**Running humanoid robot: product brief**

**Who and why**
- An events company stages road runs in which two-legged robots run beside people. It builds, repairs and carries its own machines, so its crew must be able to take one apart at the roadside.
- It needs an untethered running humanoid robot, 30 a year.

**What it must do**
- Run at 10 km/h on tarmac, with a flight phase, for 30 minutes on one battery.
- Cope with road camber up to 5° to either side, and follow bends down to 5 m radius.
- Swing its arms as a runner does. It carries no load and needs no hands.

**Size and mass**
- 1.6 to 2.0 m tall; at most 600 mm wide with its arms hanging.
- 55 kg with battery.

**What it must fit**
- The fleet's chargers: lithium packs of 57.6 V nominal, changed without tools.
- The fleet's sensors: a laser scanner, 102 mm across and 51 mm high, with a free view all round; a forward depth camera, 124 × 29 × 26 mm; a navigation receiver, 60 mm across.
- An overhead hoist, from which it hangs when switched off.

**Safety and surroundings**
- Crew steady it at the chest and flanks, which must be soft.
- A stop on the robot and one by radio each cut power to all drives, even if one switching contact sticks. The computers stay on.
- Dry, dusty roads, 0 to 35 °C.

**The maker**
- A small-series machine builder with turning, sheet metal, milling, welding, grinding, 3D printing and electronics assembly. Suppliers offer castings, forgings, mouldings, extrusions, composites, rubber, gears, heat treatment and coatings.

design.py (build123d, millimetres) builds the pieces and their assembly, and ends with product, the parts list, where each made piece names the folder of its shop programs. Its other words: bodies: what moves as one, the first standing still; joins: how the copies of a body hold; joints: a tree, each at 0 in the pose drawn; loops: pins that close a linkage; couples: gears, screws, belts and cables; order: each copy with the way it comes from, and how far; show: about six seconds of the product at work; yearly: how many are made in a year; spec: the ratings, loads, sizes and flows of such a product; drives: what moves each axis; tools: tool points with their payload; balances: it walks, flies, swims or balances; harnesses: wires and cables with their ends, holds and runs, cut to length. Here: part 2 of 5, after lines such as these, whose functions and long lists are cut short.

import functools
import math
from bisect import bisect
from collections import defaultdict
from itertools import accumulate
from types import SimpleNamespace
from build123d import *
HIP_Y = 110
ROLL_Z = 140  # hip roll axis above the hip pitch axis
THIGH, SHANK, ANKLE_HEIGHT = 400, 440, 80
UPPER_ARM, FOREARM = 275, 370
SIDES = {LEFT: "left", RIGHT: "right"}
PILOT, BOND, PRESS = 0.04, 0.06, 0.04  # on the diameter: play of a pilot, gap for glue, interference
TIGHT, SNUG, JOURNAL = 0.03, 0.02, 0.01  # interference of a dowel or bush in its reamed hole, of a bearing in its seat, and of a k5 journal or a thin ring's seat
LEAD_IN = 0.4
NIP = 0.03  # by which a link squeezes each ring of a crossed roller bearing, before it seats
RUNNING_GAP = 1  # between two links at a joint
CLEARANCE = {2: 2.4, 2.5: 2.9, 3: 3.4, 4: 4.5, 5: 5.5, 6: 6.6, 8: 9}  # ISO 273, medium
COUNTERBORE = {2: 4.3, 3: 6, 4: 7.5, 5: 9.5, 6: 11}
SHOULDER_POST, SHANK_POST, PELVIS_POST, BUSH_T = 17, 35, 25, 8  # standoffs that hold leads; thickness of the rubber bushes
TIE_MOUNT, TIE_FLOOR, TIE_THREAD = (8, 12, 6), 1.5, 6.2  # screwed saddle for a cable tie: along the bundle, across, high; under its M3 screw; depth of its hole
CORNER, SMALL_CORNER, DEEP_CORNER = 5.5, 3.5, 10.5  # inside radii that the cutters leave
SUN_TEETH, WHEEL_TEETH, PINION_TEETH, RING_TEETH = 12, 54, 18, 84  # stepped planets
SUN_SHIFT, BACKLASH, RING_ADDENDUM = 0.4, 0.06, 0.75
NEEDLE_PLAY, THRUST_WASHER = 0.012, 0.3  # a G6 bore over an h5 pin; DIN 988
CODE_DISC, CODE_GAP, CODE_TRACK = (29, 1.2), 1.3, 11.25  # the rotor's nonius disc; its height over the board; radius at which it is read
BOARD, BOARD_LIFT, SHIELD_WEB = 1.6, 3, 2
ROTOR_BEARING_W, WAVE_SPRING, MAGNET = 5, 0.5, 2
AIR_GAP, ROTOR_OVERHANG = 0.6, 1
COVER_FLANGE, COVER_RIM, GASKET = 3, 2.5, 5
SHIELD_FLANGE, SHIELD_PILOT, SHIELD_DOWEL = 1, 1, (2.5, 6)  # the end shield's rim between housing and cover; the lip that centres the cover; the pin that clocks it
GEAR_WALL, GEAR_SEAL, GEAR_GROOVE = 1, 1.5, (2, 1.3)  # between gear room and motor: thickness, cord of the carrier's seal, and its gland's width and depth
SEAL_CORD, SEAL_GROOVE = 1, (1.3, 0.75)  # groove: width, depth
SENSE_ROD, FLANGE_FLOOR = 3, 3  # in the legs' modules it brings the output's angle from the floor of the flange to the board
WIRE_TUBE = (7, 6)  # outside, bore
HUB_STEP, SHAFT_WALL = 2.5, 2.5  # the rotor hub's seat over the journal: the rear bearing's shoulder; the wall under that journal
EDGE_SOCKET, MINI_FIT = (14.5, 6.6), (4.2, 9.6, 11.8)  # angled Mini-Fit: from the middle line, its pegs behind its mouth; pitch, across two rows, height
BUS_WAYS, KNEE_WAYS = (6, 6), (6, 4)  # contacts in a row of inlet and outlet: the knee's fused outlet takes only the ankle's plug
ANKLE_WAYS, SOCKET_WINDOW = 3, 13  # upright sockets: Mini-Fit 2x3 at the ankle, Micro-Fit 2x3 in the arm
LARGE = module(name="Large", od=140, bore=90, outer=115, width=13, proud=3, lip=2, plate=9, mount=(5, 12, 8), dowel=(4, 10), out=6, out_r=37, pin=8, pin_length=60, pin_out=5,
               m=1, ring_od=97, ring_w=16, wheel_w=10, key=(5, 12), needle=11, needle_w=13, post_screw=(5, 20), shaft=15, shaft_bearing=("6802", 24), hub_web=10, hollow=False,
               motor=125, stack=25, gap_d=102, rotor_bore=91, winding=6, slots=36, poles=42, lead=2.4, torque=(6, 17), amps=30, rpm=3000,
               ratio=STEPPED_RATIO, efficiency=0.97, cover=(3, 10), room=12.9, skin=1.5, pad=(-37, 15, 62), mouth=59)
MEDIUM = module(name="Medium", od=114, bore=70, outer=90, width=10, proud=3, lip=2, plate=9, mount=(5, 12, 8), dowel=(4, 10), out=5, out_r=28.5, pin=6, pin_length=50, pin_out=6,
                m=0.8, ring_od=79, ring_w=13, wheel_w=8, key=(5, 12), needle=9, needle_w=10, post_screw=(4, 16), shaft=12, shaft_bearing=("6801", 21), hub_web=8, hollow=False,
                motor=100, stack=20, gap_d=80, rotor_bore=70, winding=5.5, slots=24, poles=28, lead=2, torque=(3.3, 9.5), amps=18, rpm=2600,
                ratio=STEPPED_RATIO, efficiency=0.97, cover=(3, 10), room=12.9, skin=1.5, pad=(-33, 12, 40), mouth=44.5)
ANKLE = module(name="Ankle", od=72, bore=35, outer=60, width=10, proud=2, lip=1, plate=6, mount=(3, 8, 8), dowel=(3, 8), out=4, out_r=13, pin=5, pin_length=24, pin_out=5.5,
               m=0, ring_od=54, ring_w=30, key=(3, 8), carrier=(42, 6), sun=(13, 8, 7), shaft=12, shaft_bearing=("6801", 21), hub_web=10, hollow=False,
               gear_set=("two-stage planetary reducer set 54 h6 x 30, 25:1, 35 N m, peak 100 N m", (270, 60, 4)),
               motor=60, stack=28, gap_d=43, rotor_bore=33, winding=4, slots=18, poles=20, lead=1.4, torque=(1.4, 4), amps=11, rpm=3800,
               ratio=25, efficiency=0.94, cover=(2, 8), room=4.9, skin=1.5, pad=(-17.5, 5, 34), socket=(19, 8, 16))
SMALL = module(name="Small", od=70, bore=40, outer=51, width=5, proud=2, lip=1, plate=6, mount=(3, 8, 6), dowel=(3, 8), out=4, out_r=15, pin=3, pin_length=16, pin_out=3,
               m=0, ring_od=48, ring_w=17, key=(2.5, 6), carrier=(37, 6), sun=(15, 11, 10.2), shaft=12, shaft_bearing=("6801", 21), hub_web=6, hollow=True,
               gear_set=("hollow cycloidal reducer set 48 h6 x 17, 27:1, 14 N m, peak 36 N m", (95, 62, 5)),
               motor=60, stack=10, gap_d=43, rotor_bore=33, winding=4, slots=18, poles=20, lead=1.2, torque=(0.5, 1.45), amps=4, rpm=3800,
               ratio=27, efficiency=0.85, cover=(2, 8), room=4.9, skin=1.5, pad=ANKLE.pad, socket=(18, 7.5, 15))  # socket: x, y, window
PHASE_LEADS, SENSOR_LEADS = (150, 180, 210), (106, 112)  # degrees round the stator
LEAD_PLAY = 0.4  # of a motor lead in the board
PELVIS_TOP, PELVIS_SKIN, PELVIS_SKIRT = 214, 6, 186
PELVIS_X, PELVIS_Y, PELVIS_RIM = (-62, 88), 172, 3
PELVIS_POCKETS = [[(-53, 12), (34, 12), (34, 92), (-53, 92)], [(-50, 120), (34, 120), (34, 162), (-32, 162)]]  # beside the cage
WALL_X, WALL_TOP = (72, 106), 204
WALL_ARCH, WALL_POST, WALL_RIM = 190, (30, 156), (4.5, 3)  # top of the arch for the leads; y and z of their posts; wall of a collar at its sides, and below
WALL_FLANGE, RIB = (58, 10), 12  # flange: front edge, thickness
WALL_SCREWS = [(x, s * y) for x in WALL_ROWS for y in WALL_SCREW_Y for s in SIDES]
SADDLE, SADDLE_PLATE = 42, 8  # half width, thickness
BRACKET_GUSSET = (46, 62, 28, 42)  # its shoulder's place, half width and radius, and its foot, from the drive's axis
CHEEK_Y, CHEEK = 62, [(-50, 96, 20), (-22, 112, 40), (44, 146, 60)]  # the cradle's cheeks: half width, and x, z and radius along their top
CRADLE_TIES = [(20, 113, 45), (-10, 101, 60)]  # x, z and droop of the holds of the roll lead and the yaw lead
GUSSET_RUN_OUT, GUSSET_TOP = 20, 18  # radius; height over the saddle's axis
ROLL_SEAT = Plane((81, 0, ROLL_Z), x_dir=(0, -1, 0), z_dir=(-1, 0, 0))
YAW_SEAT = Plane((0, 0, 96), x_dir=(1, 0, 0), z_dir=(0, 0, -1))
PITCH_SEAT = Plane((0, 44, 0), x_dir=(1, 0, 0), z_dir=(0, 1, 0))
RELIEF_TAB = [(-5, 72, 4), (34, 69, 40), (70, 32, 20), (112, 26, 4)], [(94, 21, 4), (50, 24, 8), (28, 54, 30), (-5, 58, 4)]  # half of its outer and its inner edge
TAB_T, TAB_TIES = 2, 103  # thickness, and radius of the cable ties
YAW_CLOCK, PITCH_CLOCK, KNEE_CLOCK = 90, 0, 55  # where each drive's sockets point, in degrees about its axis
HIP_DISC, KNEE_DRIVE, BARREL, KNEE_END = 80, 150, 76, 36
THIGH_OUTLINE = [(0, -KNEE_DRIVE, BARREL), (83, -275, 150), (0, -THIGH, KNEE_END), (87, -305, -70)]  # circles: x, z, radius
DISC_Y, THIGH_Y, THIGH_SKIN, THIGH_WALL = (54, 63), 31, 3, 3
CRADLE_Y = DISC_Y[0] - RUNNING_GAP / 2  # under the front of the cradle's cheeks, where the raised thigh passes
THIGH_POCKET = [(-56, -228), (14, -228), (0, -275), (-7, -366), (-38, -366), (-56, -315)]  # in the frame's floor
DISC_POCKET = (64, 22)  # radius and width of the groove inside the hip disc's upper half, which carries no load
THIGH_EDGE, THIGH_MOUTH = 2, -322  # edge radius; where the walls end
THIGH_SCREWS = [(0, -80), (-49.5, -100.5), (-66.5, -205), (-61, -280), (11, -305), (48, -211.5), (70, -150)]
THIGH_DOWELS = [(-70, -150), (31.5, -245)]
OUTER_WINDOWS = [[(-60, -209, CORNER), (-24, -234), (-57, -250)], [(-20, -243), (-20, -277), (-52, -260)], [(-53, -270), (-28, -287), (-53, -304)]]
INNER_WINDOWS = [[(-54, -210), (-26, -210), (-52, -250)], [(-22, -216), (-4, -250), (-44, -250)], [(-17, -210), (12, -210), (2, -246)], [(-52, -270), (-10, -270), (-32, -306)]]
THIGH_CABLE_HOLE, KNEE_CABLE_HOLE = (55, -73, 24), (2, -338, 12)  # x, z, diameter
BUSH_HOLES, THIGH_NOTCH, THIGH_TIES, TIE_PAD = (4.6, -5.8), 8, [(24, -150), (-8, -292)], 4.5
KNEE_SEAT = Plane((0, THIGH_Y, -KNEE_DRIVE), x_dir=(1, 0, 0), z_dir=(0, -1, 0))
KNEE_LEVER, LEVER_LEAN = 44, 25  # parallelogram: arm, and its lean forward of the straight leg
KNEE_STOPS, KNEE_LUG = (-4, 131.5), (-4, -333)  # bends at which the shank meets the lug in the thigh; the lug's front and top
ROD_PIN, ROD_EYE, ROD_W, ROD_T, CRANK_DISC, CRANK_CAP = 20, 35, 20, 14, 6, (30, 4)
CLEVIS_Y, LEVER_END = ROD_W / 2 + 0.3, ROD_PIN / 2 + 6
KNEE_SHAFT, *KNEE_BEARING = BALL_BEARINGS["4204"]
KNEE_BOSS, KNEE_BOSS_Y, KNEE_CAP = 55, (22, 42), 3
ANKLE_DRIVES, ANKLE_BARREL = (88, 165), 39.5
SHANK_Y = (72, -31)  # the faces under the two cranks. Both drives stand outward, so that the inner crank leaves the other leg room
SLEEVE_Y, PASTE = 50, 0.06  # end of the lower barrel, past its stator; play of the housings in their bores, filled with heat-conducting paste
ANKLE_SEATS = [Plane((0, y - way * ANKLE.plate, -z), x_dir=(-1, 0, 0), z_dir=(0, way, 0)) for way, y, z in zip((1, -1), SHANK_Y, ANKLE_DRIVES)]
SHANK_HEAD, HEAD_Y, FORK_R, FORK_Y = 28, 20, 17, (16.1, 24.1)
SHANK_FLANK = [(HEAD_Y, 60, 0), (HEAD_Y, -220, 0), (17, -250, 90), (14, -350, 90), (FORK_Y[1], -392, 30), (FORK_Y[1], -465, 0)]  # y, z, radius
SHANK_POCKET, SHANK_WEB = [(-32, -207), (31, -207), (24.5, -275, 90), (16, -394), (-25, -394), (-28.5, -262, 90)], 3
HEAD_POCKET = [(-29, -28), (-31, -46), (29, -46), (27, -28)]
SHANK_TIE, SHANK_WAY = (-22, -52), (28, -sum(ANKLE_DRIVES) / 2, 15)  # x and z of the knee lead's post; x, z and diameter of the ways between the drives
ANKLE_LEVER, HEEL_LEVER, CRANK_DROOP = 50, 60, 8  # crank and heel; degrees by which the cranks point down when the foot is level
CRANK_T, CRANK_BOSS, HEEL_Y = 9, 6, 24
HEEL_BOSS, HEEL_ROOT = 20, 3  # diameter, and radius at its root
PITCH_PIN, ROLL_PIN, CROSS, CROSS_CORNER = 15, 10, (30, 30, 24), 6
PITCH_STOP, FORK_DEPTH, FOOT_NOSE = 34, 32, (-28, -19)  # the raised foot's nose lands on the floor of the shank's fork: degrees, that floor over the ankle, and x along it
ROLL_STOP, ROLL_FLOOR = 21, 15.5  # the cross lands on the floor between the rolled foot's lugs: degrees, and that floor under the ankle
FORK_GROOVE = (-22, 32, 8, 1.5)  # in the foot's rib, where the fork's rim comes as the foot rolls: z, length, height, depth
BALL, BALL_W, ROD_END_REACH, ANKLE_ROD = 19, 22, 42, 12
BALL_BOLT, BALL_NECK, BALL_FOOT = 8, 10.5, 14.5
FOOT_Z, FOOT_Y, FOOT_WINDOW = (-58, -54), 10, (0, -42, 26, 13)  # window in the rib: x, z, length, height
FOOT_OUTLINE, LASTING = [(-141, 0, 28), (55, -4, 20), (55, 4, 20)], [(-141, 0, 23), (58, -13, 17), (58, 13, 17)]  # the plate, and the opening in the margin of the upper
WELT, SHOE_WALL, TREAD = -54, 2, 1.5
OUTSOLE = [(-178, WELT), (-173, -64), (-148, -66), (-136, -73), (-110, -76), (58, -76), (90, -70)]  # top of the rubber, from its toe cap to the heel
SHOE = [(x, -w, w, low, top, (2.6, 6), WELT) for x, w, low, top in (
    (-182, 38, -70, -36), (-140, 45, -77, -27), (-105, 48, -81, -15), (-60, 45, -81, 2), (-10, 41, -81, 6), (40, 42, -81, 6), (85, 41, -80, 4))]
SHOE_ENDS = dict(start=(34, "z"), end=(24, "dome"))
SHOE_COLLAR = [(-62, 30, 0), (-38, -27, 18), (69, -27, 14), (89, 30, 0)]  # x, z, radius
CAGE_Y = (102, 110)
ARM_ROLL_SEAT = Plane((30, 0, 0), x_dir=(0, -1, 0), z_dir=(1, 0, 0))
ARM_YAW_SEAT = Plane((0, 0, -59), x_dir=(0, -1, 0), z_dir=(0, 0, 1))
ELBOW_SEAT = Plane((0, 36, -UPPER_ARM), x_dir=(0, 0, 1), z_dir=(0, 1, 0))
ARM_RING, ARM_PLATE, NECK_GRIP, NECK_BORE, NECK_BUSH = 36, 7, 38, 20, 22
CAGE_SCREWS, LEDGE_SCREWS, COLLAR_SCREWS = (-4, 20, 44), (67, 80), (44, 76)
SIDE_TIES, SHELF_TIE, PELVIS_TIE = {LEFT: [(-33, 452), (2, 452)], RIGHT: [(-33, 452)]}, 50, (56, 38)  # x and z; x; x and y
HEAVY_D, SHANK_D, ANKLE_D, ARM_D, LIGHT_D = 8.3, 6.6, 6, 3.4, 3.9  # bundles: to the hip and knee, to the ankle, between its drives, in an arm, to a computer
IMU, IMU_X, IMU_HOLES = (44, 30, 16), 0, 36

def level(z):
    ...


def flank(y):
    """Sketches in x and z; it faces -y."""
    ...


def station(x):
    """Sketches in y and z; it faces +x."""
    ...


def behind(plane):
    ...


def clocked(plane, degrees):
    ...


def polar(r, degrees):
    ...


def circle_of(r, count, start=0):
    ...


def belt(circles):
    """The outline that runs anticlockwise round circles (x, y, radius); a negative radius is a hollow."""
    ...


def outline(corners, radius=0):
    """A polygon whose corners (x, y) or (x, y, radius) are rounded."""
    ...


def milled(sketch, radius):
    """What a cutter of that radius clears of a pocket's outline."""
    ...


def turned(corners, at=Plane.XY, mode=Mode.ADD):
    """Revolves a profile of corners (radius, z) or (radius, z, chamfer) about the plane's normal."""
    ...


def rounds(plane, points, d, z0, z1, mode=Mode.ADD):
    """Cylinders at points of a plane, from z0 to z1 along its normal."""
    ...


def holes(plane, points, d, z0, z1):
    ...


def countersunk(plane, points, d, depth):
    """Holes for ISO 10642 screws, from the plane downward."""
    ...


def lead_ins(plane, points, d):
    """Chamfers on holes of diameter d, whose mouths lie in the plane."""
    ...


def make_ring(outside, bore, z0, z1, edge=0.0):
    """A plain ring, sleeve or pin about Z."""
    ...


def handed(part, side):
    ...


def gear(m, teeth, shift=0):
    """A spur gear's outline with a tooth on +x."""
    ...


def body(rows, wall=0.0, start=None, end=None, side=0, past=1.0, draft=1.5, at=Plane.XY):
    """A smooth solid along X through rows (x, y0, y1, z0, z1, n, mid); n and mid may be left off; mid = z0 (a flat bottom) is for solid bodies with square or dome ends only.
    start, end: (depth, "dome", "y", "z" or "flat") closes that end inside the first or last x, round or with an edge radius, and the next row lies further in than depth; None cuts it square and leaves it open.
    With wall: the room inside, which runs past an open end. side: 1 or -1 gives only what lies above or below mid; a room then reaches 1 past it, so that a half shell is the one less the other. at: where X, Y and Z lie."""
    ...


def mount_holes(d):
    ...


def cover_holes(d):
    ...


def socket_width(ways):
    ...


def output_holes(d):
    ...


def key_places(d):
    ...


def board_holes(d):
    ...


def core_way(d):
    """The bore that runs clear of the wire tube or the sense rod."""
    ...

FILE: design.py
def make_gear_wall(d):
    """A dish that the stator holds against the housing's shoulder. With the carrier's seal and the sealed front bearing it shuts the gear room off from the motor.
    That room is filled to a third with NLGI 1 lithium-complex EP gear grease."""
    r, boss, web = d.motor / 2, d.cage_r + 1.5, d.wall - GEAR_WALL
    with BuildPart() as wall:
        turned([(d.cage_r, d.wall, 0.5), (r, d.wall, 0.3), (r, d.stack_top), (r - GEAR_WALL, d.stack_top), (r - GEAR_WALL, web), (boss, web), (boss, d.cage_floor), (d.cage_r, d.cage_floor)])
    return wall.part


def make_gear_seal(d):
    """It turns with the carrier, at the joint's speed."""
    with BuildPart() as ring:
        Torus(d.cage_r - GEAR_GROOVE[1] + GEAR_SEAL / 2, GEAR_SEAL / 2)
    return ring.part


def make_rotor_shaft(d):
    """With the sun cut on it, and its end bored clear of the output magnet's field; or of non-magnetic steel, with two flats for a gear set. The hub's seat is knurled."""
    r, hub, bore = (d.shaft + JOURNAL) / 2, (d.shaft + HUB_STEP + PRESS) / 2, core_way(d) / 2
    nose = d.m * (SUN_TEETH / 2 + SUN_SHIFT - 1.25) - 0.1 if d.m else (d.sun[1] - PILOT) / 2
    top, end = d.wheel_floor - 0.3 if d.m else d.ring_floor + 7, d.board + CODE_GAP
    collar, shoulder = d.front_bearing - ROTOR_BEARING_W, (d.shaft + HUB_STEP) / 2
    hollow = max(d.shaft / 2 - SHAFT_WALL, bore)
    tail = [(d.shaft / 2 - 1.5, end), (d.shaft / 2 - 1.5, end + 6), (hollow, end + 6)] if d.m else [(hollow, end)]
    tail += [(hollow, d.hub_top), (bore, d.hub_top)] if hollow > bore else []
    with BuildPart() as shaft:
        turned([(bore, top), (nose, top) if d.m else (nose, top, 0.3), (nose, d.front_bearing), (r, d.front_bearing, 0.3), (r, collar), (shoulder, collar), (shoulder, d.hub_top + 1),
                (shoulder + 1, d.hub_top + 1), (shoulder + 1, d.hub_top), (hub, d.hub_top), (hub, d.rear_bearing, 0.2), (r, d.rear_bearing), (r, end, 0.3), *tail])
        if d.m:
            with BuildSketch(level(top)):
                add(gear(d.m, SUN_TEETH, SUN_SHIFT))
                Circle(bore, mode=Mode.SUBTRACT)
            extrude(amount=d.wheel_w + 0.6)
        else:
            with BuildSketch(level(top)):
                Circle(d.shaft)
                Rectangle(d.shaft, d.sun[2] - PILOT, mode=Mode.SUBTRACT)
            extrude(amount=d.ring_floor - top, mode=Mode.SUBTRACT)
    return shaft.part


def make_rotor_hub(d):
    r, inside = (d.rotor_bore - BOND) / 2, d.rotor_bore / 2 - 2
    top, floor, web = d.stack_top + ROTOR_OVERHANG, d.stack_floor - ROTOR_OVERHANG, d.hub_top - d.hub_web
    with BuildPart() as hub:
        turned([((d.shaft + HUB_STEP) / 2, d.hub_top, 0.3), (inside, d.hub_top), (inside, top), (r, top, LEAD_IN), (r, floor), (r + 1.5, floor), (r + 1.5, floor - 1.5),
                (inside, floor - 1.5), (inside, web), ((d.shaft + HUB_STEP) / 2, web, 0.3)])
        if d.m:
            holes(Plane.XY, circle_of(d.rotor_bore * 0.31, 6), round(d.rotor_bore * 0.26), web, d.hub_top)
    return hub.part


def make_stator(d):
    """Bonded in on a fixture, which clocks its leads to the housing's dowel hole."""
    with BuildPart() as stack:
        with BuildSketch(level(d.stack_floor)):
            Circle(d.motor / 2)
            Circle(d.gap_d / 2, mode=Mode.SUBTRACT)
            with PolarLocations(d.gap_d / 2, d.slots):
                Rectangle(1.8, 1.2, mode=Mode.SUBTRACT)  # slot mouths
        extrude(amount=d.stack)
        chamfer(stack.edges().filter_by(GeomType.CIRCLE).group_by(SortBy.RADIUS)[-1], 0.3)
    return stack.part


def motor_leads(d):
    """Places, wire and hole in the end shield: of the phases, and of the thermistor."""
    return [([polar(d.lead_r, a) for a in PHASE_LEADS], d.lead, d.lead + 1.6), ([polar(d.lead_r, a) for a in SENSOR_LEADS], 0.6, 1.6)]


def make_windings(d):
    """The end windings, with three phase leads and the thermistor's two: sleeved through the end shield, bare through the driver board."""
    with BuildPart() as windings:
        for z, way in ((d.stack_top, 1), (d.stack_floor, -1)):
            turned([(d.coil_in, z), (d.coil_out, z), (d.coil_out, z + way * d.winding), (d.coil_in, z + way * d.winding)])
            with BuildSketch(level(z + way * d.winding)):
                with PolarLocations(d.lead_r, d.slots, 5):
                    Rectangle(d.motor / 5, 1)  # between the coils
            extrude(amount=-way * d.winding * 0.7, mode=Mode.SUBTRACT)
        for points, wire, way_out in motor_leads(d):
            rounds(Plane.XY, points, wire, d.board - BOARD - 1, d.stack_floor)
            rounds(Plane.XY, points, way_out - 0.3, d.shield - SHIELD_WEB - 1, d.stack_floor)
    return windings.part


def make_rotor(d):
    with BuildPart() as rotor:
        with BuildSketch(level(d.stack_floor - ROTOR_OVERHANG)):
            Circle(d.gap_d / 2 - AIR_GAP)
            Circle(d.rotor_bore / 2, mode=Mode.SUBTRACT)
            with PolarLocations(d.gap_d / 2 - AIR_GAP, d.poles):
                Rectangle(4.5, 0.5, mode=Mode.SUBTRACT)  # between the magnets
        extrude(amount=d.stack + 2 * ROTOR_OVERHANG)
        chamfer(rotor.edges().filter_by(GeomType.CIRCLE).group_by(SortBy.RADIUS)[0], 0.3)
    return rotor.part


def make_end_shield(d):
    """It carries the rear bearing and the driver board. The cover's screws clamp its flange, and a dowel clocks it.
    Its O-ring, that sealed bearing and silicone round the leads keep dust out of the motor."""
    r, seat, web = (d.motor + 1 - PILOT) / 2, d.shaft_bearing[1] / 2, d.shield - SHIELD_WEB
    groove, root = d.shield - 0.9, d.motor / 2 + 0.5 - SEAL_GROOVE[1]
    with BuildPart() as shield:
        turned([(seat, d.rear_bearing, LEAD_IN), (seat + 2.5, d.rear_bearing, LEAD_IN), (seat + 2.5, d.shield), (r, d.shield, 0.2),
                (r, groove), (root, groove), (root, groove - SEAL_GROOVE[0]), (r, groove - SEAL_GROOVE[0]), (r, d.back), (d.od / 2, d.back), (d.od / 2, d.cover_seat),
                (r, d.cover_seat), (r, d.cover_seat - SHIELD_PILOT, 0.2), (d.motor / 2 - 0.5, d.cover_seat - SHIELD_PILOT), (d.motor / 2 - 0.5, d.cover_seat),
                (d.motor / 2 - 1.5, d.cover_seat), (d.motor / 2 - 1.5, web), (seat - 1.5, web), (seat - 1.5, d.shield - 1), (seat, d.shield - 1)])
        with BuildSketch(mode=Mode.PRIVATE) as room:
            Circle(d.motor / 2 - 1.5)
            for x, y in board_holes(d)[:2]:
                add(belt([(x, y, 2.5), (2 * x, 2 * y, 2.5)]), mode=Mode.SUBTRACT)
        with BuildSketch(level(web)):
            Circle(d.motor / 2 - 1)
            add(milled(room.sketch, SMALL_CORNER), mode=Mode.SUBTRACT)
        extrude(amount=d.cover_seat - web)
        holes(Plane.XY, board_holes(d)[:2], 18, d.board, d.cover_seat)  # the cutter's way round the board's posts
        rounds(Plane.XY, board_holes(d), 4.6, d.board, web)
        holes(Plane.XY, board_holes(d), 2, d.board, d.shield)
        holes(Plane.XY, cover_holes(d), CLEARANCE[d.cover[0]], d.cover_seat, d.back)
        holes(Plane.XY, [(-d.cover_r, 0)], SHIELD_DOWEL[0] + 0.02, d.cover_seat, d.back)
        for points, _, way_out in motor_leads(d):
            holes(Plane.XY, points, way_out, web, d.shield)
    return shield.part


def make_driver_board(d, ways=BUS_WAYS):
    """The bare board, underside on z = 0; it is fitted turned over about X."""
    over = lambda points: [(x, -y) for x, y in points]
    with BuildPart() as board:
        rounds(Plane.XY, [(0, 0)], d.motor - 2, 0, BOARD)
        holes(Plane.XY, over(board_holes(d)), 2.2, 0, BOARD)
        holes(Plane.XY, over(polar(d.lead_r, a) for a in PHASE_LEADS), d.lead + LEAD_PLAY, 0, BOARD)
        holes(Plane.XY, over(polar(d.lead_r, a) for a in SENSOR_LEADS), 0.6 + LEAD_PLAY, 0, BOARD)
        if d.m:
            split(bisect_by=station(d.mouth), keep=Keep.BOTTOM)
            holes(Plane.XY, [(d.mouth - EDGE_SOCKET[1], k * (n - 1) / 2 * MINI_FIT[0] - s * EDGE_SOCKET[0]) for s, n in zip(SIDES, ways) for k in SIDES], 3, 0, BOARD)
        if d.hollow:
            holes(Plane.XY, [(0, 0)], core_way(d), 0, BOARD)
    return board.part


def make_thermal_pad(d):
    """Heat-conducting gap filler under the bridge's transistors, squeezed by a seventh."""
    with BuildPart() as pad:
        with BuildSketch():
            RectangleRounded(*d.pad[1:], 2)
        extrude(amount=BOARD_LIFT + 0.5)
    return pad.part


def make_drive_cover(d):
    r, inside, screw, flange = d.od / 2, d.motor / 2 - 0.5, d.cover[0], d.heads
    recess = d.cover_seat - SHIELD_PILOT - 0.3
    with BuildPart() as cover:
        turned([(0, d.end), (inside + COVER_RIM, d.end, d.skin), (inside + COVER_RIM, flange), (r, flange, LEAD_IN), (r, d.cover_seat, 0.2),
                (inside + 1, d.cover_seat, 0.2), (inside + 1, recess), (inside, recess), (inside, d.roof), (0, d.roof)])
        holes(Plane.XY, [(-d.cover_r, 0)], CLEARANCE[SHIELD_DOWEL[0]], d.cover_seat - 1.5, d.cover_seat)
        holes(Plane.XY, cover_holes(d), CLEARANCE[screw], d.end, d.back)
        with BuildSketch(level(d.end)):
            for x, y in cover_holes(d):
                add(belt([(x, y, COUNTERBORE[screw] / 2), (2 * x, 2 * y, d.od / 5)]))  # scallops for the screws' heads
        extrude(amount=flange - d.end, mode=Mode.SUBTRACT)
        with BuildSketch(level(d.end)):
            if d.m:
                half = EDGE_SOCKET[0] + socket_width(BUS_WAYS[0]) / 2 + 1
                add(outline([(d.bay, -half, SMALL_CORNER), (d.od, -half), (d.od, half), (d.bay, half, SMALL_CORNER)]))
            else:
                with Locations((d.socket[0] - 0.5 * (d is ANKLE), 0)):
                    RectangleRounded(SOCKET_WINDOW, 2 * d.socket[1] + d.socket[2], 2.2)
        extrude(amount=d.back - d.end if d.m else d.skin, mode=Mode.SUBTRACT)
        if d.hollow:
            holes(Plane.XY, [(0, 0)], core_way(d) - TIGHT, d.end, d.roof)
    return cover.part


def make_socket_gasket(d, ways=BUS_WAYS):
    """Closed-cell foam that stands on the board, astride both angled sockets, and shuts their bay off from the board's room."""
    half = round(math.sqrt((d.motor / 2 - 0.5) ** 2 - d.bay ** 2)) + 2
    with BuildPart() as gasket:
        with BuildSketch():
            Rectangle(2 * half, d.room + 1, align=(Align.CENTER, Align.MIN))
            for s, n in zip(SIDES, ways):
                with Locations((s * EDGE_SOCKET[0], 0)):
                    Rectangle(socket_width(n) - 0.4, 2 * MINI_FIT[2] - 0.4, mode=Mode.SUBTRACT)
        extrude(amount=GASKET)
    return gasket.part


def make_socket_seal():
    """A rubber sheet under the window of an ankle drive's cover, stretched over both sockets."""
    x, y, window = ANKLE.socket
    with BuildPart() as seal:
        with BuildSketch():
            RectangleRounded(SOCKET_WINDOW + 5, 2 * y + window + 4, 3)
            with Locations((-x, 0)):
                Circle(ANKLE.motor / 2 - 0.6, mode=Mode.INTERSECT)
            with Locations(*[(-0.7, s * y) for s in SIDES]):
                Rectangle(MINI_FIT[1] - 0.2, socket_width(ANKLE_WAYS) - 0.2, mode=Mode.SUBTRACT)
        extrude(amount=1)
    return seal.part


def make_sense_rod(d):
    """From the output's flange through the rotor's shaft to the second encoder."""
    return make_ring(SENSE_ROD, 0, 0, d.collar + FLANGE_FLOOR + 1 - d.shield)


def make_wire_tube():
    """It turns with the output and keeps the arm's wires off the rotor's shaft; its far end runs in a bush in the cover."""
    return make_ring(*WIRE_TUBE, 0, SMALL.face - 1 - SMALL.end)


def make_tube_bush():
    bore, r = WIRE_TUBE[0] / 2 + 0.05, core_way(SMALL) / 2
    with BuildPart() as bush:
        turned([(bore, 0), (r, 0, 0.2), (r, SMALL.skin), (r + 2, SMALL.skin), (r + 2, SMALL.skin + 0.5), (bore, SMALL.skin + 0.5, 0.3)])
    return bush.part


def needle_length(d):
    return d.collar - d.cage_top - 2 * THRUST_WASHER - 0.3


def make_needle_cage(d):
    """Two cages and the ring between them as one sleeve."""
    return make_ring(d.needle - 0.01, d.pin + 0.02, 0, needle_length(d))


def make_o_ring(d):
    """Drawn and named as it sits in its groove; the stock ring is half a millimetre smaller inside."""
    with BuildPart() as ring:
        Torus((d.motor - 0.5 + SEAL_CORD) / 2, SEAL_CORD / 2)
    return ring.part


def make_wave_spring(seat):
    """As high as it sits, without its waves."""
    return make_ring(seat - 0.3, seat - 3, 0, WAVE_SPRING)


def make_encoder_ring(shaft):
    """A hub with a disc of two fine magnetic tracks, whose field dies away long before the output's sensor."""
    with BuildPart() as ring:
        add(make_ring(CODE_DISC[0], shaft + BOND, 0, CODE_DISC[1]))
        add(make_ring(shaft + 3, shaft + BOND, 0, 2.5))
    return ring.part


def make_gear_set_case(d):
    """A bought gear set's ring, with a nose that seats the rotor's front bearing. What meshes in it is left out."""
    (carrier, depth), seat, end = d.carrier, (d.shaft_bearing[1] - JOURNAL) / 2, d.front_bearing - ROTOR_BEARING_W
    with BuildPart() as case:
        turned([(carrier / 2 + 0.3, d.ring_top), (d.ring_od / 2, d.ring_top), (d.ring_od / 2, d.ring_floor, 0.5), (seat + 2, d.ring_floor), (seat + 2, end), (seat, end, LEAD_IN),
                (seat, d.front_bearing), (seat - 2, d.front_bearing), (seat - 2, d.collar - depth - 0.2), (carrier / 2 + 0.3, d.collar - depth - 0.2)])
        holes(Plane.XY, key_places(d), d.key[0] + BOND, d.ring_floor, d.ring_top)
    return case.part


def make_gear_set_input(d):
    """The suns, or the eccentric, as one plain sleeve."""
    outside, seat, flats = d.sun
    with BuildSketch() as bore:
        Circle(seat / 2)
        Rectangle(outside, flats, mode=Mode.INTERSECT)
    with BuildPart() as sun:
        with BuildSketch():
            Circle(outside / 2)
            add(bore.sketch, mode=Mode.SUBTRACT)
        extrude(amount=d.collar - d.carrier[1] - 0.5 - d.ring_floor)
    return sun.part


def make_gear_spacer(d):
    """It lies between a gear set's case and the output bearing's outer ring, so that the case can't leave its shoulder."""
    return make_ring(d.ring_od - 0.15, d.race + 0.5, d.ring_top, d.seat - 0.05)


def make_gear_set_carrier(d):
    """The flange's three pins slide into it; the ankle's also takes the crank's six screws."""
    carrier, depth = d.carrier
    with BuildPart() as part:
        rounds(Plane.XY, [(0, 0)], carrier, d.collar - depth, d.collar)
        holes(Plane.XY, [(0, 0)], core_way(d), d.collar - depth, d.collar)
        holes(Plane.XY, circle_of(d.pin_r, 3), d.pin + 0.02, d.collar - depth, d.collar)
        lead_ins(level(d.collar), circle_of(d.pin_r, 3), d.pin + 0.02)
        if d is ANKLE:
            holes(Plane.XY, output_holes(d), d.out, d.collar - depth, d.collar)
    return part.part


def drive_seat(d, at, dowels=(0,), lead_in=True):
    """Cuts a module's seat in a link: the bearing's outer ring is its pilot, and the link's lip clamps that ring."""
    screw, pilot, lip = d.mount[0], (d.outer + PILOT) / 2, d.proud - NIP
    mouth = [(pilot + LEAD_IN, 0), (pilot, LEAD_IN)] if lead_in else [(pilot, 0)]
    turned([(0, 0), *mouth, (pilot, lip), (d.race / 2 + 1, lip), (d.race / 2 + 1, d.plate), (0, d.plate)], at, Mode.SUBTRACT)
    holes(at, mount_holes(d), CLEARANCE[screw], 0, d.plate)
    holes(at, mount_holes(d), COUNTERBORE[screw], d.plate - screw - 0.2, d.plate)
    holes(at, [polar(d.mount_r, a) for a in dowels], d.dowel[0] + 0.02, 0, d.plate)


def output_seat(d, at, back, grip):
    """Adds a link's boss for a module's flange: its rim clamps the bearing's inner ring. The link ends at back, and the screws' heads lie grip above the flange."""
    pilot, rim = (d.bore + JOURNAL + PILOT) / 2, d.proud - NIP
    rounds(at, [(0, 0)], d.race - 1, rim, d.plate + RUNNING_GAP)
    turned([(0, rim), (pilot + LEAD_IN, rim), (pilot, rim + LEAD_IN), (pilot, d.face), (0, d.face)], at, Mode.SUBTRACT)
    holes(at, circle_of(d.pin_r, 3), d.pin + 0.02, d.face, min(back, d.face + 14))
    holes(at, output_holes(d), CLEARANCE[d.out], d.face, back)
    if d.face + grip < back:
        holes(at, output_holes(d), COUNTERBORE[d.out], d.face + grip, back)


# ================================================================ pelvis and hip
def under_cage(places):
    return [(x, s * sum(CAGE_Y) / 2) for x in places for s in SIDES]


def make_pelvis_plate():
    front, back = PELVIS_X
    with BuildPart() as plate:
        with BuildSketch(level(PELVIS_SKIRT)):
            add(outline([(front, -PELVIS_Y, 45), (back, -PELVIS_Y, 3), (back, PELVIS_Y, 3), (front, PELVIS_Y, 45)]))
        extrude(amount=PELVIS_TOP - PELVIS_SKIRT)
        fillet(plate.edges().group_by(Axis.Z)[-1], 2)
        with BuildSketch(level(PELVIS_SKIRT)):  # room for the yaw drives to roll
            for s in SIDES:
                rim = s * (PELVIS_Y - PELVIS_RIM)
                add(outline([(front + PELVIS_RIM, s * RIB / 2, DEEP_CORNER), (back + 1, s * RIB / 2), (back + 1, rim), (front + PELVIS_RIM, rim, 45 - PELVIS_RIM)]))
            with Locations((WALL_FLANGE[0] - 0.5, 0)):
                Rectangle(back, 3 * PELVIS_Y, align=(Align.MIN, Align.CENTER))
        extrude(amount=WALL_TOP - PELVIS_SKIRT, mode=Mode.SUBTRACT)
        with BuildSketch(level(WALL_TOP)):
            for s in SIDES:
                rim, ledge = s * (PELVIS_Y - PELVIS_RIM), WALL_FLANGE[0] - 6
                add(outline([(front + PELVIS_RIM, s * RIB / 2), (ledge, s * RIB / 2), (ledge, rim), (front + PELVIS_RIM, rim, 45 - PELVIS_RIM)], DEEP_CORNER))
        extrude(amount=PELVIS_TOP - PELVIS_SKIN - WALL_TOP, mode=Mode.SUBTRACT)
        with BuildSketch(level(WALL_TOP)):
            for s in SIDES:
                for pocket in PELVIS_POCKETS:
                    add(outline([(x, s * y) for x, y in pocket], DEEP_CORNER))
        extrude(amount=PELVIS_TOP - PELVIS_RIM - WALL_TOP, mode=Mode.SUBTRACT)
        holes(Plane.XY, under_cage(CAGE_SCREWS), CLEARANCE[5], WALL_TOP, PELVIS_TOP)
        countersunk(behind(level(WALL_TOP)), under_cage(LEDGE_SCREWS), 5, PELVIS_TOP - WALL_TOP)
        countersunk(level(PELVIS_TOP), WALL_SCREWS, 6, PELVIS_TOP - WALL_TOP)
        holes(level(PELVIS_TOP), [(IMU_X + s * IMU_HOLES / 2, 0) for s in SIDES], 3, -8, 0)
        holes(level(PELVIS_TOP), [(PELVIS_TIE[0], s * PELVIS_TIE[1]) for s in SIDES], 3, -TIE_THREAD, 0)
    return plate.part


def make_pelvis_wall():
    """Each roll drive sits in a deep collar, whose sides carry the hip's pitching moment up to the flange.."""
    (front, back), bore, (post_y, post_z) = WALL_X, MEDIUM.od / 2 + 0.5, WALL_POST
    rim, bottom = bore + WALL_RIM[0], ROLL_Z - bore - WALL_RIM[1]
    with BuildPart() as wall:
        with BuildSketch(station(front)):
            lug = [(HIP_Y - rim, post_z + 4, DEEP_CORNER), (post_y - 4, post_z + 4, 4), (post_y - 4, post_z - 4, 3), (HIP_Y - rim, post_z - 4, DEEP_CORNER)]
            half = [(HIP_Y - rim, WALL_ARCH, DEEP_CORNER), *lug, (HIP_Y - rim, bottom, rim), (PELVIS_Y, bottom, rim), (PELVIS_Y, WALL_TOP, 0)]
            add(outline(half + [(-y, z, r) for y, z, r in half[::-1]]))
        extrude(amount=back - front)
        with BuildSketch(station(front)):
            with Locations((0, WALL_TOP)):
                Rectangle(2 * PELVIS_Y, WALL_FLANGE[1], align=(Align.CENTER, Align.MAX))
        extrude(amount=WALL_FLANGE[0] - front)
        with BuildSketch(station(back)):
            with Locations((0, WALL_TOP)):
                Rectangle(2 * (HIP_Y - rim - DEEP_CORNER), 3 * (WALL_TOP - WALL_ARCH))
        extrude(amount=PELVIS_X[1] - back, mode=Mode.SUBTRACT)
        for s in SIDES:
            with BuildSketch(station(back)):
                with Locations((s * HIP_Y, ROLL_Z)):
                    Circle(bore)
                    add(outline([(-bore, 0, 0), (bore, 0, 0), (bore, WALL_ARCH - ROLL_Z), (-bore, WALL_ARCH - ROLL_Z)], 20))
            extrude(amount=ROLL_SEAT.origin.X - back, mode=Mode.SUBTRACT)
            drive_seat(MEDIUM, Plane(Pos(0, s * HIP_Y, 0) * on_side(ROLL_SEAT, s)))
        holes(level(WALL_TOP), WALL_SCREWS, 6, -13.5, 0)
        holes(station(back), [(s * post_y, post_z) for s in SIDES], 4, -11, 0)
    return wall.part


def on_side(plane, side):
    """Where a plane of the right limb lies in the limb of that side."""
    flip = lambda v: Vector(v.X, side * v.Y, v.Z)
    return Plane(flip(plane.origin), x_dir=flip(plane.x_dir), z_dir=flip(plane.z_dir)).location


def hip_angle(d, seat, flange, gusset):
    """An angle bracket: a ring on the plane seat for the module d, and a saddle that lies on a medium module's flange. Two gussets reach round the module and run out into the ring."""
    frame = Plane(seat.origin, x_dir=-flange.z_dir, z_dir=seat.z_dir)
    centre, (shoulder, width, radius, foot) = frame.to_local_coords(flange.origin), gusset
    outside = centre.X - MEDIUM.plate - RUNNING_GAP
    inside, ring, top = outside - SADDLE_PLATE, d.od / 2 + 1, SADDLE - centre.Z
    with BuildSketch(frame) as plate:
        half = [(shoulder, radius - width, radius), (outside, 2 - SADDLE, 2)]
        add(belt([(0, 0, ring), *half, *((x, -y, r) for x, y, r in half[::-1])]))
        Rectangle(2 * outside, 3 * ring, mode=Mode.INTERSECT)
    with BuildSketch(Plane(frame.origin, x_dir=frame.x_dir, z_dir=frame.y_dir)) as side:
        add(outline([(0, 0), (foot, 0, GUSSET_RUN_OUT), (inside, GUSSET_TOP - centre.Z, GUSSET_RUN_OUT), (inside, top), (outside, top), (outside, -1), (0, -1)]))
    with BuildSketch(Plane(flange.origin, x_dir=seat.z_dir, z_dir=flange.z_dir)) as tongue:
        add(belt([(0, 0, SADDLE), (-centre.Z, 0, width + 4)]))
    extrude(plate.sketch, top, dir=-seat.z_dir)
    extrude(side.sketch, ring, both=True, mode=Mode.INTERSECT)
    extrude(tongue.sketch, centre.X, dir=flange.z_dir, mode=Mode.INTERSECT)
    holes(seat, [(0, 0)], 2 * ring - 1, -top, 0)
    extrude(plate.sketch, d.plate, dir=seat.z_dir)
    back = centre.X - inside
    output_seat(MEDIUM, flange, back, back - MEDIUM.face)
    holes(flange, [(0, 0)], 40, MEDIUM.face, centre.X - foot)
    holes(flange, output_holes(MEDIUM), COUNTERBORE[MEDIUM.out], back - 0.5, centre.X - foot)


ROLL_FLANGE = Plane(ROLL_SEAT.origin, x_dir=(0, 0, 1), z_dir=ROLL_SEAT.z_dir)
YAW_FLANGE = Plane(YAW_SEAT.origin, x_dir=(0, -1, 0), z_dir=YAW_SEAT.z_dir)


def make_hip_cradle():
    """It turns with the roll drive and carries the yaw drive, between two cheeks that reach from its saddle to the front of the ring.."""
    seat, ring = YAW_SEAT.origin.Z, MEDIUM.od / 2 + 1
    outside, floor, top = ROLL_SEAT.origin.X - MEDIUM.plate - RUNNING_GAP, seat - MEDIUM.plate, ROLL_Z + SADDLE
    inside, back = outside - SADDLE_PLATE, MEDIUM.plate + RUNNING_GAP + SADDLE_PLATE
    with BuildPart() as cradle:
        with BuildSketch(level(floor)):
            half = [(-CHEEK_Y + 2, CHEEK_Y, 46), (32, CHEEK_Y, 20), (outside, SADDLE + 1, 0)]
            add(outline(half + [(x, -y, r) for x, y, r in half[::-1]]))
        extrude(amount=top - floor)
        with BuildSketch(Plane.XZ):
            add(outline([(-outside, floor, 0), (-outside, seat, 0), *CHEEK, (inside, ROLL_Z + GUSSET_TOP, GUSSET_RUN_OUT), (inside, top, 0), (outside, top, 0), (outside, seat + 2, 0), (ring + 1, floor, 0)]))
        extrude(amount=CHEEK_Y, both=True, mode=Mode.INTERSECT)
        with BuildSketch(Plane.YZ):
            add(belt([(0, ROLL_Z, SADDLE), (0, seat, CHEEK_Y + 12)]))
        extrude(amount=outside, both=True, mode=Mode.INTERSECT)
        holes(YAW_SEAT, [(0, 0)], 2 * ring - 1, seat - top, 0)
        for s in SIDES:
            with BuildSketch(flank(s * CRADLE_Y)):
                add(outline([(2, floor), (-outside, floor), (-outside, floor + 26)]))
            extrude(amount=-s * CHEEK_Y, mode=Mode.SUBTRACT)
            holes(flank(s * CHEEK_Y), [(x, z) for x, z, _ in CRADLE_TIES], 3, 0, s * 12)
        output_seat(MEDIUM, ROLL_FLANGE, back + 2, back - MEDIUM.face)  # the top pin's hole runs out through the gusset's foot
        holes(ROLL_FLANGE, [(0, 0)], 40, MEDIUM.face, ROLL_SEAT.origin.X)
        holes(ROLL_FLANGE, output_holes(MEDIUM), COUNTERBORE[MEDIUM.out], back - 0.5, ROLL_SEAT.origin.X)
        drive_seat(MEDIUM, YAW_SEAT, (YAW_CLOCK, -YAW_CLOCK))
    return cradle.part


def make_hip_bracket():
    """It turns with the yaw drive and carries the pitch drive."""
    with BuildPart() as bracket:
        hip_angle(LARGE, PITCH_SEAT, YAW_FLANGE, BRACKET_GUSSET)
        drive_seat(LARGE, PITCH_SEAT, (PITCH_CLOCK, 180 - PITCH_CLOCK))
    return bracket.part


def tab_screws():
    return [(x, y) for x, y in cover_holes(LARGE) if x > -1]


def make_relief_tab():
    """A yoke under four screws of the pitch drive's cover: both leads are tied to it, so that the leg's swing doesn't reach their plugs."""
    outer, inner = RELIEF_TAB
    across = lambda half: [(x, -y, r) for x, y, r in half[::-1]]
    with BuildPart() as tab:
        with BuildSketch():
            add(outline(outer + across(outer) + across(inner) + inner))
            with Locations(*tab_screws()):
                Circle(CLEARANCE[3] / 2, mode=Mode.SUBTRACT)
            with Locations(*[(TAB_TIES, s * EDGE_SOCKET[0] + k * (HEAVY_D / 2 + 1.5)) for s in SIDES for k in SIDES]):
                SlotOverall(6, 3, mode=Mode.SUBTRACT)
        extrude(amount=TAB_T)
    return tab.part


# ================================================================ thigh and knee
def thigh_shell(windows, floor, barrel):
    """One half of the thigh's box, from the parting at y = 0 outward, with its knee bearing's seat."""
    with BuildSketch() as inside:
        add(belt([(x, z, r - THIGH_WALL) for x, z, r in THIGH_OUTLINE]))
        with Locations(*THIGH_SCREWS, *THIGH_DOWELS):
            Circle(4.5, mode=Mode.SUBTRACT)
    with BuildSketch() as room:
        add(milled(inside.sketch, CORNER))
        with Locations((0, THIGH_MOUTH)):
            Rectangle(4 * BARREL, THIGH, align=(Align.CENTER, Align.MAX))
    with BuildPart() as shell:
        with BuildSketch(flank(THIGH_Y)):
            add(belt(THIGH_OUTLINE))
        extrude(amount=THIGH_Y)
        if barrel:
            rounds(KNEE_SEAT, [(0, 0)], 2 * BARREL + 1, THIGH_Y, THIGH_Y - DISC_Y[1])
        else:
            fillet(shell.edges().group_by(Axis.Y)[-1], THIGH_EDGE)
        extrude(flank(THIGH_Y - floor) * room.sketch, THIGH_Y - floor, dir=(0, -1, 0), mode=Mode.SUBTRACT)
        rounds(Plane.XZ, [(0, -THIGH)], KNEE_BOSS, -KNEE_BOSS_Y[1], -KNEE_BOSS_Y[0])
        outside, lip, shoulder = (KNEE_BEARING[0] - SNUG) / 2, KNEE_BEARING[0] / 2 - 3, KNEE_BOSS_Y[1] - KNEE_BEARING[1]
        turned([(0, 0), (lip, 0), (lip, shoulder), (outside, shoulder), (outside, KNEE_BOSS_Y[1] - LEAD_IN), (outside + LEAD_IN, KNEE_BOSS_Y[1]), (0, KNEE_BOSS_Y[1])],
               Plane((0, 0, -THIGH), x_dir=(1, 0, 0), z_dir=(0, 1, 0)), Mode.SUBTRACT)
        with BuildSketch(flank(THIGH_Y)):
            for window in windows:
                add(outline(window, SMALL_CORNER))
        extrude(amount=floor, mode=Mode.SUBTRACT)
        with BuildSketch(flank(THIGH_NOTCH)):  # the ankle's cable comes in at the parting
            with Locations(Pos(0, -KNEE_DRIVE) * Rot(0, 0, KNEE_CLOCK) * Pos(BARREL, 0)):
                Rectangle(12, 22)
        extrude(amount=THIGH_NOTCH, mode=Mode.SUBTRACT)
    return shell.part


def knee_lug():
    """The knee's stop. The shank's lever meets it well before the rod's dead centre, and the shank's back before the rod touches the knee's shaft.."""
    front, top = KNEE_LUG
    head = belt([(*LEVER_AT, LEVER_END), (0, -ANKLE_DRIVES[0], ANKLE_BARREL), (0, 0, SHANK_HEAD)])
    with BuildSketch() as lug:
        add(outline([(front, -THIGH), (KNEE_END, -THIGH), (KNEE_END, top), (front, top, CORNER)]))
        add(belt(THIGH_OUTLINE), mode=Mode.INTERSECT)
        for bend in KNEE_STOPS:
            with Locations((0, -THIGH)):
                add(head, rotation=bend, mode=Mode.SUBTRACT)
    return lug.sketch

@functools.cache
def right_thigh_frame():
    seat = clocked(KNEE_SEAT, KNEE_CLOCK)
    with BuildPart() as frame:
        with BuildSketch(flank(DISC_Y[1])):
            add(belt([(0, 0, HIP_DISC), (0, -KNEE_DRIVE, BARREL)]))
        extrude(amount=DISC_Y[1] - DISC_Y[0])
        add(thigh_shell(OUTER_WINDOWS, LARGE.plate, barrel=True))
        fillet(frame.edges().group_by(Axis.Y)[-1], THIGH_EDGE)
        with BuildSketch(flank(THIGH_Y - THIGH_SKIN)):
            add(outline(THIGH_POCKET, CORNER + 1))
        extrude(amount=LARGE.plate - THIGH_SKIN, mode=Mode.SUBTRACT)
        extrude(flank(THIGH_Y - LARGE.plate) * knee_lug(), THIGH_Y - LARGE.plate - ROD_W / 2 - RUNNING_GAP, dir=(0, -1, 0))
        with BuildSketch(flank(DISC_Y[1] - THIGH_SKIN)):
            SlotArc(Edge.make_three_point_arc(*(polar(DISC_POCKET[0], a) for a in (5, 90, 175))), DISC_POCKET[1])
        extrude(amount=DISC_Y[1] - DISC_Y[0] - THIGH_SKIN, mode=Mode.SUBTRACT)
        holes(Plane.XZ, THIGH_SCREWS, 4, -11, 0)
        holes(Plane.XZ, THIGH_DOWELS, 4 - TIGHT, -7, 0)
        holes(seat, [(0, 0)], LARGE.od + 1, THIGH_Y - DISC_Y[1], 0)
        drive_seat(LARGE, seat)
        output_seat(LARGE, PITCH_SEAT, DISC_Y[1] - PITCH_SEAT.origin.Y, 6)
        holes(PITCH_SEAT, [(0, 0)], 52, LARGE.face, DISC_Y[1] - PITCH_SEAT.origin.Y - THIGH_SKIN)
        holes(Plane.XZ, [THIGH_CABLE_HOLE[:2]], THIGH_CABLE_HOLE[2], -DISC_Y[1], -DISC_Y[0])
    return frame.part


def make_thigh_frame(side):
    return handed(right_thigh_frame(), side)


def make_thigh_cover(side):
    """The inner half of the thigh's box; as built here, it is the left leg's."""
    with BuildPart() as cover:
        add(thigh_shell(INNER_WINDOWS, THIGH_SKIN, barrel=False))
        holes(Plane.XZ, THIGH_SCREWS, CLEARANCE[4], -THIGH_Y, 0)
        holes(Plane.XZ, THIGH_DOWELS, 4.02, -7, 0)
        rounds(flank(THIGH_Y), THIGH_TIES, TIE_MOUNT[1] + 3, 0, TIE_PAD)
        holes(flank(THIGH_Y), THIGH_TIES, 3, 0, TIE_PAD)
        holes(Plane.XZ, [KNEE_CABLE_HOLE[:2]], KNEE_CABLE_HOLE[2], -THIGH_Y, 0)
    return handed(cover.part, -side)


def make_cable_bush():
    """Rubber, slit to take the two leads that pass the thigh's plate.."""
    with BuildPart() as bush:
        with BuildSketch():
            Circle(THIGH_CABLE_HOLE[2] / 2 + 0.15)
            for u, d in zip(BUSH_HOLES, (HEAVY_D, SHANK_D)):
                with Locations((u, 0)):
                    Circle(d / 2 - 0.1, mode=Mode.SUBTRACT)
                    Rectangle(12, 0.6, align=(Align.MIN if u > 0 else Align.MAX, Align.CENTER), mode=Mode.SUBTRACT)
        extrude(amount=BUSH_T)
    return bush.part


LEVER_AT = polar(KNEE_LEVER, 90 + LEVER_LEAN)  # x, z of the rod's pins from their axes, with the leg straight
CRANK_FACE = THIGH_Y - CLEVIS_Y  # from the knee drive's mounting face


def crank_journal():
    """The ground profile of the crank's pin, with the radius at its root."""
    r, root = ROD_PIN / 2, 0.6
    return [(r + root - u, CRANK_FACE + root - v) for u, v in (polar(root, a) for a in (90, 45, 0))] + [(r, CRANK_FACE + 2 * CLEVIS_Y)]


def make_knee_crank():
    """Steel, in one piece with its pin, which is the needles' race. In the frame of the knee drive's flange."""
    d, pad, top, pin = LARGE, CRANK_FACE - 1, CRANK_FACE + 2 * CLEVIS_Y, Plane((-KNEE_LEVER, 0, 0))
    with BuildPart() as crank:
        rounds(Plane.XY, [(0, 0)], d.race - 1, d.face, d.face + CRANK_DISC)
        with BuildSketch(level(d.face + CRANK_DISC)):
            add(belt([(-KNEE_LEVER, 0, 14), (-30, -18, 12), (-30, 18, 12)]))
        extrude(amount=pad - d.face - CRANK_DISC)
        turned([(0, pad), (ROD_PIN / 2 + 3, pad), (ROD_PIN / 2 + 3, CRANK_FACE), *crank_journal(), (0, top)], pin)
        output_seat(d, Plane.XY, pad, CRANK_DISC)
        holes(Plane.XY, [(0, 0)], 52, d.face, pad)
        holes(pin, [(0, 0)], 6, top - 15, top)
    return crank.part


def make_crank_cap():
    """Screwed to the end of the crank's pin, it keeps the rod on.."""
    with BuildPart() as cap:
        add(make_ring(CRANK_CAP[0], 0, 0, CRANK_CAP[1], LEAD_IN))
        countersunk(level(CRANK_CAP[1]), [(0, 0)], 6, CRANK_CAP[1])
    return cap.part


def make_knee_rod():
    """From its upper eye. The drive's peak torque loads it with 8 kN in mid-range, and 20 kN at the ends.."""
    length, eye, waist, seat = THIGH - KNEE_DRIVE, ROD_EYE / 2, ROD_T / 2 + 30, ROD_PIN + 6 - TIGHT  # HN2020
    with BuildPart() as rod:
        with BuildSketch(flank(ROD_W / 2)):
            add(belt([(0, 0, eye), (-waist, -31, -30), (-waist, 31 - length, -30), (0, -length, eye), (waist, 31 - length, -30), (waist, -31, -30)]))
            with Locations((0, 0), (0, -length)):
                Circle(seat / 2, mode=Mode.SUBTRACT)
        extrude(amount=ROD_W)
        lead_ins(flank(-ROD_W / 2), [(0, 0), (0, -length)], seat)
        lead_ins(behind(flank(ROD_W / 2)), [(0, 0), (0, length)], seat)
    return rod.part


def make_knee_shaft():
    r, end, rim = KNEE_SHAFT / 2, KNEE_BOSS_Y[1], KNEE_BEARING[0] / 2
    with BuildPart() as shaft:
        turned([(4, 0.2 - end), (r, 0.2 - end, 0.6), (r, end), (r + 3, end), (r + 3, end + 0.5), (rim, end + 0.5), (rim, end + KNEE_CAP, 1),
                (6, end + KNEE_CAP, 0.5), (6, 18 - end), (4, 18 - end)])
    return shaft.part


def make_knee_cap():
    r, rim, top = KNEE_SHAFT / 2, KNEE_BEARING[0] / 2, 5.5
    with BuildPart() as cap:
        turned([(0, 0), (r + 3, 0), (r + 3, 0.5), (rim, 0.5), (rim, 2), (r + 2, top), (0, top)])
        countersunk(level(top), [(0, 0)], 8, top)
    return cap.part


# ================================================================ shank, ankle and foot
@functools.cache
def right_shank():
    """It is the heat sink of both ankle motors, whose housings lie in its bores on paste."""
    (upper, lower), wide, barrel, (way_x, way_z, way_d) = ANKLE_DRIVES, SHANK_Y[0], ANKLE_BARREL - 0.5, SHANK_WAY
    with BuildPart() as shank:
        with BuildSketch(flank(wide)):
            add(belt([(*LEVER_AT, LEVER_END), (0, -upper, ANKLE_BARREL), (0, -lower, ANKLE_BARREL), (-232, -262, -200), (-4, -405, 24), (0, -SHANK, FORK_R),
                      (228, -275, -200), (0, -lower, ANKLE_BARREL), (0, -upper, ANKLE_BARREL), (0, 0, SHANK_HEAD)]))
        extrude(amount=2 * wide)
        with BuildSketch(Plane.YZ):
            add(outline(SHANK_FLANK + [(-y, z, r) for y, z, r in SHANK_FLANK[::-1]]))
            add(outline([(-CLEVIS_Y, 70), (-CLEVIS_Y, -24, 6.3), (CLEVIS_Y, -24, 6.3), (CLEVIS_Y, 70)]), mode=Mode.SUBTRACT)  # clevis for the knee rod
            add(outline([(-FORK_Y[0], -470), (FORK_Y[0], -470), (FORK_Y[0], FORK_DEPTH - SHANK, 6.3), (-FORK_Y[0], FORK_DEPTH - SHANK, 6.3)]), mode=Mode.SUBTRACT)
        extrude(amount=SHANK, both=True, mode=Mode.INTERSECT)
        for s in SIDES:
            rounds(Plane.XZ, [(0, 0)], KNEE_SHAFT + 6, s * HEAD_Y, s * (KNEE_BOSS_Y[1] - KNEE_BEARING[1]))
            with BuildSketch(flank(s * SHANK_WEB / 2)):
                add(outline(SHANK_POCKET, CORNER + 1))
                add(outline(HEAD_POCKET, CORNER + 1))
            extrude(amount=-s * wide, mode=Mode.SUBTRACT)
        with BuildSketch(flank(SLEEVE_Y)):
            add(belt([(0, -upper, barrel), (-way_x, way_z, -way_d / 2 - 0.8), (0, -lower, barrel), (way_x, way_z, -way_d / 2 - 0.8)]))
        extrude(amount=SLEEVE_Y)
        for seat, root in zip(ANKLE_SEATS, (SLEEVE_Y, HEAD_Y)):
            rounds(seat, [(0, 0)], 2 * barrel - 1, root - abs(seat.origin.Y), ANKLE.plate)
        for seat in ANKLE_SEATS:
            holes(seat, [(0, 0)], ANKLE.od + PASTE, -2 * wide, 0)
            drive_seat(ANKLE, seat, lead_in=False)
        holes(flank(-HEAD_Y), [SHANK_TIE], 3, -8, 0)
        for points, d in (([(0, 0)], KNEE_SHAFT + 0.02), ([LEVER_AT], ROD_PIN - TIGHT), ([(0, -SHANK)], PITCH_PIN + 2 - TIGHT), ([(s * way_x, way_z) for s in SIDES], way_d)):
            holes(Plane.XZ, points, d, -wide, wide)
        lead_ins(behind(flank(HEAD_Y)), [(LEVER_AT[0], -LEVER_AT[1])], ROD_PIN - TIGHT)
    return shank.part


def make_shank(side):
    return handed(right_shank(), side)


def make_ankle_crank():
    """In the frame of its drive's flange. Crank and rod run in the open, so nobody handles the legs unless the stop button is down."""
    d, back = ANKLE, ANKLE.plate + RUNNING_GAP + CRANK_T
    with BuildPart() as crank:
        with BuildSketch(level(back - CRANK_T)):
            add(belt([(0, 0, (d.race - 1) / 2), (-39, 37, -26), (-ANKLE_LEVER, 0, 10), (-39, -37, -26)]))
        extrude(amount=CRANK_T)
        output_seat(d, Plane.XY, back, 7)
        rounds(Plane.XY, [(-ANKLE_LEVER, 0)], BALL_FOOT + 1.5, d.face, back + CRANK_BOSS)  # it keeps the rod off the crank when the foot is stretched and rolled
        holes(Plane.XY, [(-ANKLE_LEVER, 0)], BALL_BOLT, d.face, back + CRANK_BOSS)
    return crank.part


def make_ankle_rod(length):
    with BuildPart() as rod:
        turned([(0, -length / 2), (ANKLE_ROD / 2, -length / 2, LEAD_IN), (ANKLE_ROD / 2, length / 2, LEAD_IN), (0, length / 2)])
        for s in SIDES:
            holes(Plane.XY, [(0, 0)], 8, s * length / 2, s * (length / 2 - 18))
    return rod.part


def make_ankle_cross():
    """The pitch pin passes through it along y, and the roll pin through both along x. Its four bevels are the stops of the roll.."""
    with BuildPart() as cross:
        with BuildSketch(flank(CROSS[1] / 2)):
            RectangleRounded(CROSS[0], CROSS[2], CROSS_CORNER)
        extrude(amount=CROSS[1])
        with BuildSketch(Plane.YZ):
            Rectangle(2 * CROSS[1], 2 * ROLL_FLOOR, rotation=ROLL_STOP)
            Rectangle(2 * CROSS[1], 2 * ROLL_FLOOR, rotation=-ROLL_STOP, mode=Mode.INTERSECT)
        extrude(amount=CROSS[0], both=True, mode=Mode.INTERSECT)
        holes(Plane.XZ, [(0, 0)], PITCH_PIN, -CROSS[1], CROSS[1])
        holes(Plane.YZ, [(0, 0)], ROLL_PIN, -CROSS[0], CROSS[0])
    return cross.part


def make_pitch_pin():
    """Hardened and ground, as is the roll pin: both are journals of lined bushes."""
    r = (PITCH_PIN - PILOT) / 2
    with BuildPart() as pin:
        turned([(0, -FORK_Y[1]), (r, -FORK_Y[1], 0.6), (r, FORK_Y[1], 0.6), (0, FORK_Y[1])])
        holes(Plane.YZ, [(0, 0)], ROLL_PIN, -PITCH_PIN, PITCH_PIN)
    return pin.part


def make_roll_pin():
    r, end = (ROLL_PIN - PILOT) / 2, FORK_Y[1] + 0.15
    with BuildPart() as pin:
        turned([(0, -end - 2.5), (r + 2, -end - 2.5, 0.5), (r + 2, -end), (r, -end), (r, end), (4.8, end), (4.8, end + 1.1), (r, end + 1.1), (r, end + 3, 0.5), (0, end + 3)])  # DIN 471 groove
    return pin.part


def make_foot():
    """The plate in the shoe, with the lugs of the roll pin and the heel post of the two rods. The nose on the front lug stops the foot before the cranks' dead centres."""
    (inside, outside), top, post = FORK_Y, FOOT_Z[1], 7
    hub = HEEL_BOSS / 2 + HEEL_ROOT + 0.5
    nose = [Vector(x, FORK_DEPTH).rotate(Axis.Z, PITCH_STOP) for x in FOOT_NOSE]
    with BuildPart() as foot:
        with BuildSketch(level(FOOT_Z[0])):
            add(belt(FOOT_OUTLINE))
        extrude(amount=top - FOOT_Z[0])
        fillet(foot.edges().group_by(Axis.Z)[0], 2)
        with BuildSketch(flank(FOOT_Y)):
            add(outline([(-162, top - 1), (-162, top), (-156, top, 20), (-120, -46, 60), (-outside, -36, CORNER + 1), *((p.X, p.Y, 1) for p in nose), (-inside, 10, 1),
                         (-inside, -ROLL_FLOOR, SMALL_CORNER), (inside, -ROLL_FLOOR, SMALL_CORNER),
                         (inside, 10, 1), (outside, 10, 1), (outside, -32, 10), (HEEL_LEVER - post, -32, 10), (HEEL_LEVER - post, -18, CORNER + 1), (HEEL_LEVER - hub, -5, hub),
                         (HEEL_LEVER - hub, hub, hub - 0.5), (HEEL_LEVER + hub, hub, hub - 0.5), (HEEL_LEVER + hub, -5, hub), (HEEL_LEVER + post, -18, CORNER + 1),
                         (HEEL_LEVER + post, top, CORNER + 1), (HEEL_LEVER + 2 * post, top), (HEEL_LEVER + 2 * post, top - 1)]))
            with Locations(FOOT_WINDOW[:2]):
                SlotOverall(*FOOT_WINDOW[2:], mode=Mode.SUBTRACT)
        extrude(amount=2 * FOOT_Y)
        for s in SIDES:
            with BuildSketch(flank(s * FOOT_Y)):
                with Locations((0, FORK_GROOVE[0])):
                    SlotOverall(*FORK_GROOVE[1:3])
            extrude(amount=s * FORK_GROOVE[3], mode=Mode.SUBTRACT)
        rounds(Plane.XZ, [(HEEL_LEVER, 0)], HEEL_BOSS, -HEEL_Y, HEEL_Y)
        fillet([edge for edge in foot.edges(Select.LAST).filter_by(GeomType.CIRCLE) if abs(edge.center().Y) < HEEL_Y - 1], HEEL_ROOT)
        for s in SIDES:
            holes(Plane.XZ, [(HEEL_LEVER, 0)], BALL_BOLT, s * HEEL_Y, s * (HEEL_Y - 18))
        holes(Plane.YZ, [(0, 0)], ROLL_PIN + 2 - TIGHT, -outside, outside)
        holes(Plane.YZ, [(0, 0)], ROLL_PIN + 5, nose[0].X, -outside)  # for the roll pin's head
    return foot.part


@functools.cache
def whole_sole():
    with BuildPart() as sole:
        add(body(SHOE, side=-1, **SHOE_ENDS))
        split(bisect_by=level(-ANKLE_HEIGHT), keep=Keep.TOP)
    return sole.part


def over_outsole():
    """All that lies above the rubber."""
    with BuildPart() as room:
        with BuildSketch(Plane.XZ):
            add(outline(OUTSOLE + [(SHANK, OUTSOLE[-1][1]), (SHANK, 0), (OUTSOLE[0][0], 0)]))
        extrude(amount=HIP_Y, both=True)
    return room.part


def make_midsole():
    """Running-shoe foam."""
    with BuildPart() as sole:
        add(whole_sole())
        add(over_outsole(), mode=Mode.INTERSECT)
        with BuildSketch(level(FOOT_Z[0])):
            add(belt([(x, y, r + 0.2) for x, y, r in FOOT_OUTLINE]))
        extrude(amount=10, taper=-2, mode=Mode.SUBTRACT)
    return sole.part


def make_outsole():
    """Grooved rubber under the whole sole, which rises round the toe."""
    with BuildPart() as sole:
        add(whole_sole())
        add(over_outsole(), mode=Mode.SUBTRACT)
        with BuildSketch(level(-ANKLE_HEIGHT)):
            with Locations(*[(x, 0) for x in range(-104, 50, 19)]):
                SlotOverall(40, 4, rotation=90)
        extrude(amount=TREAD, mode=Mode.SUBTRACT)
    return sole.part


def make_shoe_upper():
    """Its margin turns inward: it is cemented to the midsole, and shuts the front of the foot's plate in."""
    with BuildPart() as room:
        add(body(SHOE, SHOE_WALL, side=1, **SHOE_ENDS))
        split(bisect_by=level(WELT + SHOE_WALL), keep=Keep.TOP)
    with BuildPart() as upper:
        add(body(SHOE, side=1, **SHOE_ENDS))
        add(room.part, mode=Mode.SUBTRACT)
        with BuildSketch(level(WELT)):
            add(belt(LASTING))
        extrude(amount=SHOE_WALL, mode=Mode.SUBTRACT)
        with BuildSketch(Plane.XZ):
            add(outline(SHOE_COLLAR))
        extrude(amount=HIP_Y, both=True, mode=Mode.SUBTRACT)
        with BuildSketch(level(SHOE_COLLAR[1][1])):  # throat
            add(belt([(-92, 0, 9), (-30, 0, 12)]))
        extrude(amount=ANKLE_HEIGHT, mode=Mode.SUBTRACT)
    return upper.part


# ================================================================ arm
DOWN_THE_ARM = Plane((0, 0, 0), x_dir=(0, 0, -1), z_dir=(1, 0, 0))
ALONG_THE_ELBOW = Plane((0, 0, -UPPER_ARM), x_dir=(0, 1, 0), z_dir=(1, 0, 0))
ARM_HUB = (SMALL.race - 1) / 2
ARM_ROLL_FLANGE = Plane(ARM_ROLL_SEAT.origin, x_dir=(0, 0, 1), z_dir=ARM_ROLL_SEAT.z_dir)
ARM_YAW_FLANGE = Plane(ARM_YAW_SEAT.origin, x_dir=(-1, 0, 0), z_dir=ARM_YAW_SEAT.z_dir)
ELBOW_FLANGE = Plane((0, ELBOW_SEAT.origin.Y, 0), x_dir=(0, 0, 1), z_dir=(0, 1, 0))
LINK_FACE = SMALL.plate + RUNNING_GAP  # a link's plate begins this far from a small drive's mounting face
LINK_BACK = LINK_FACE + ARM_PLATE
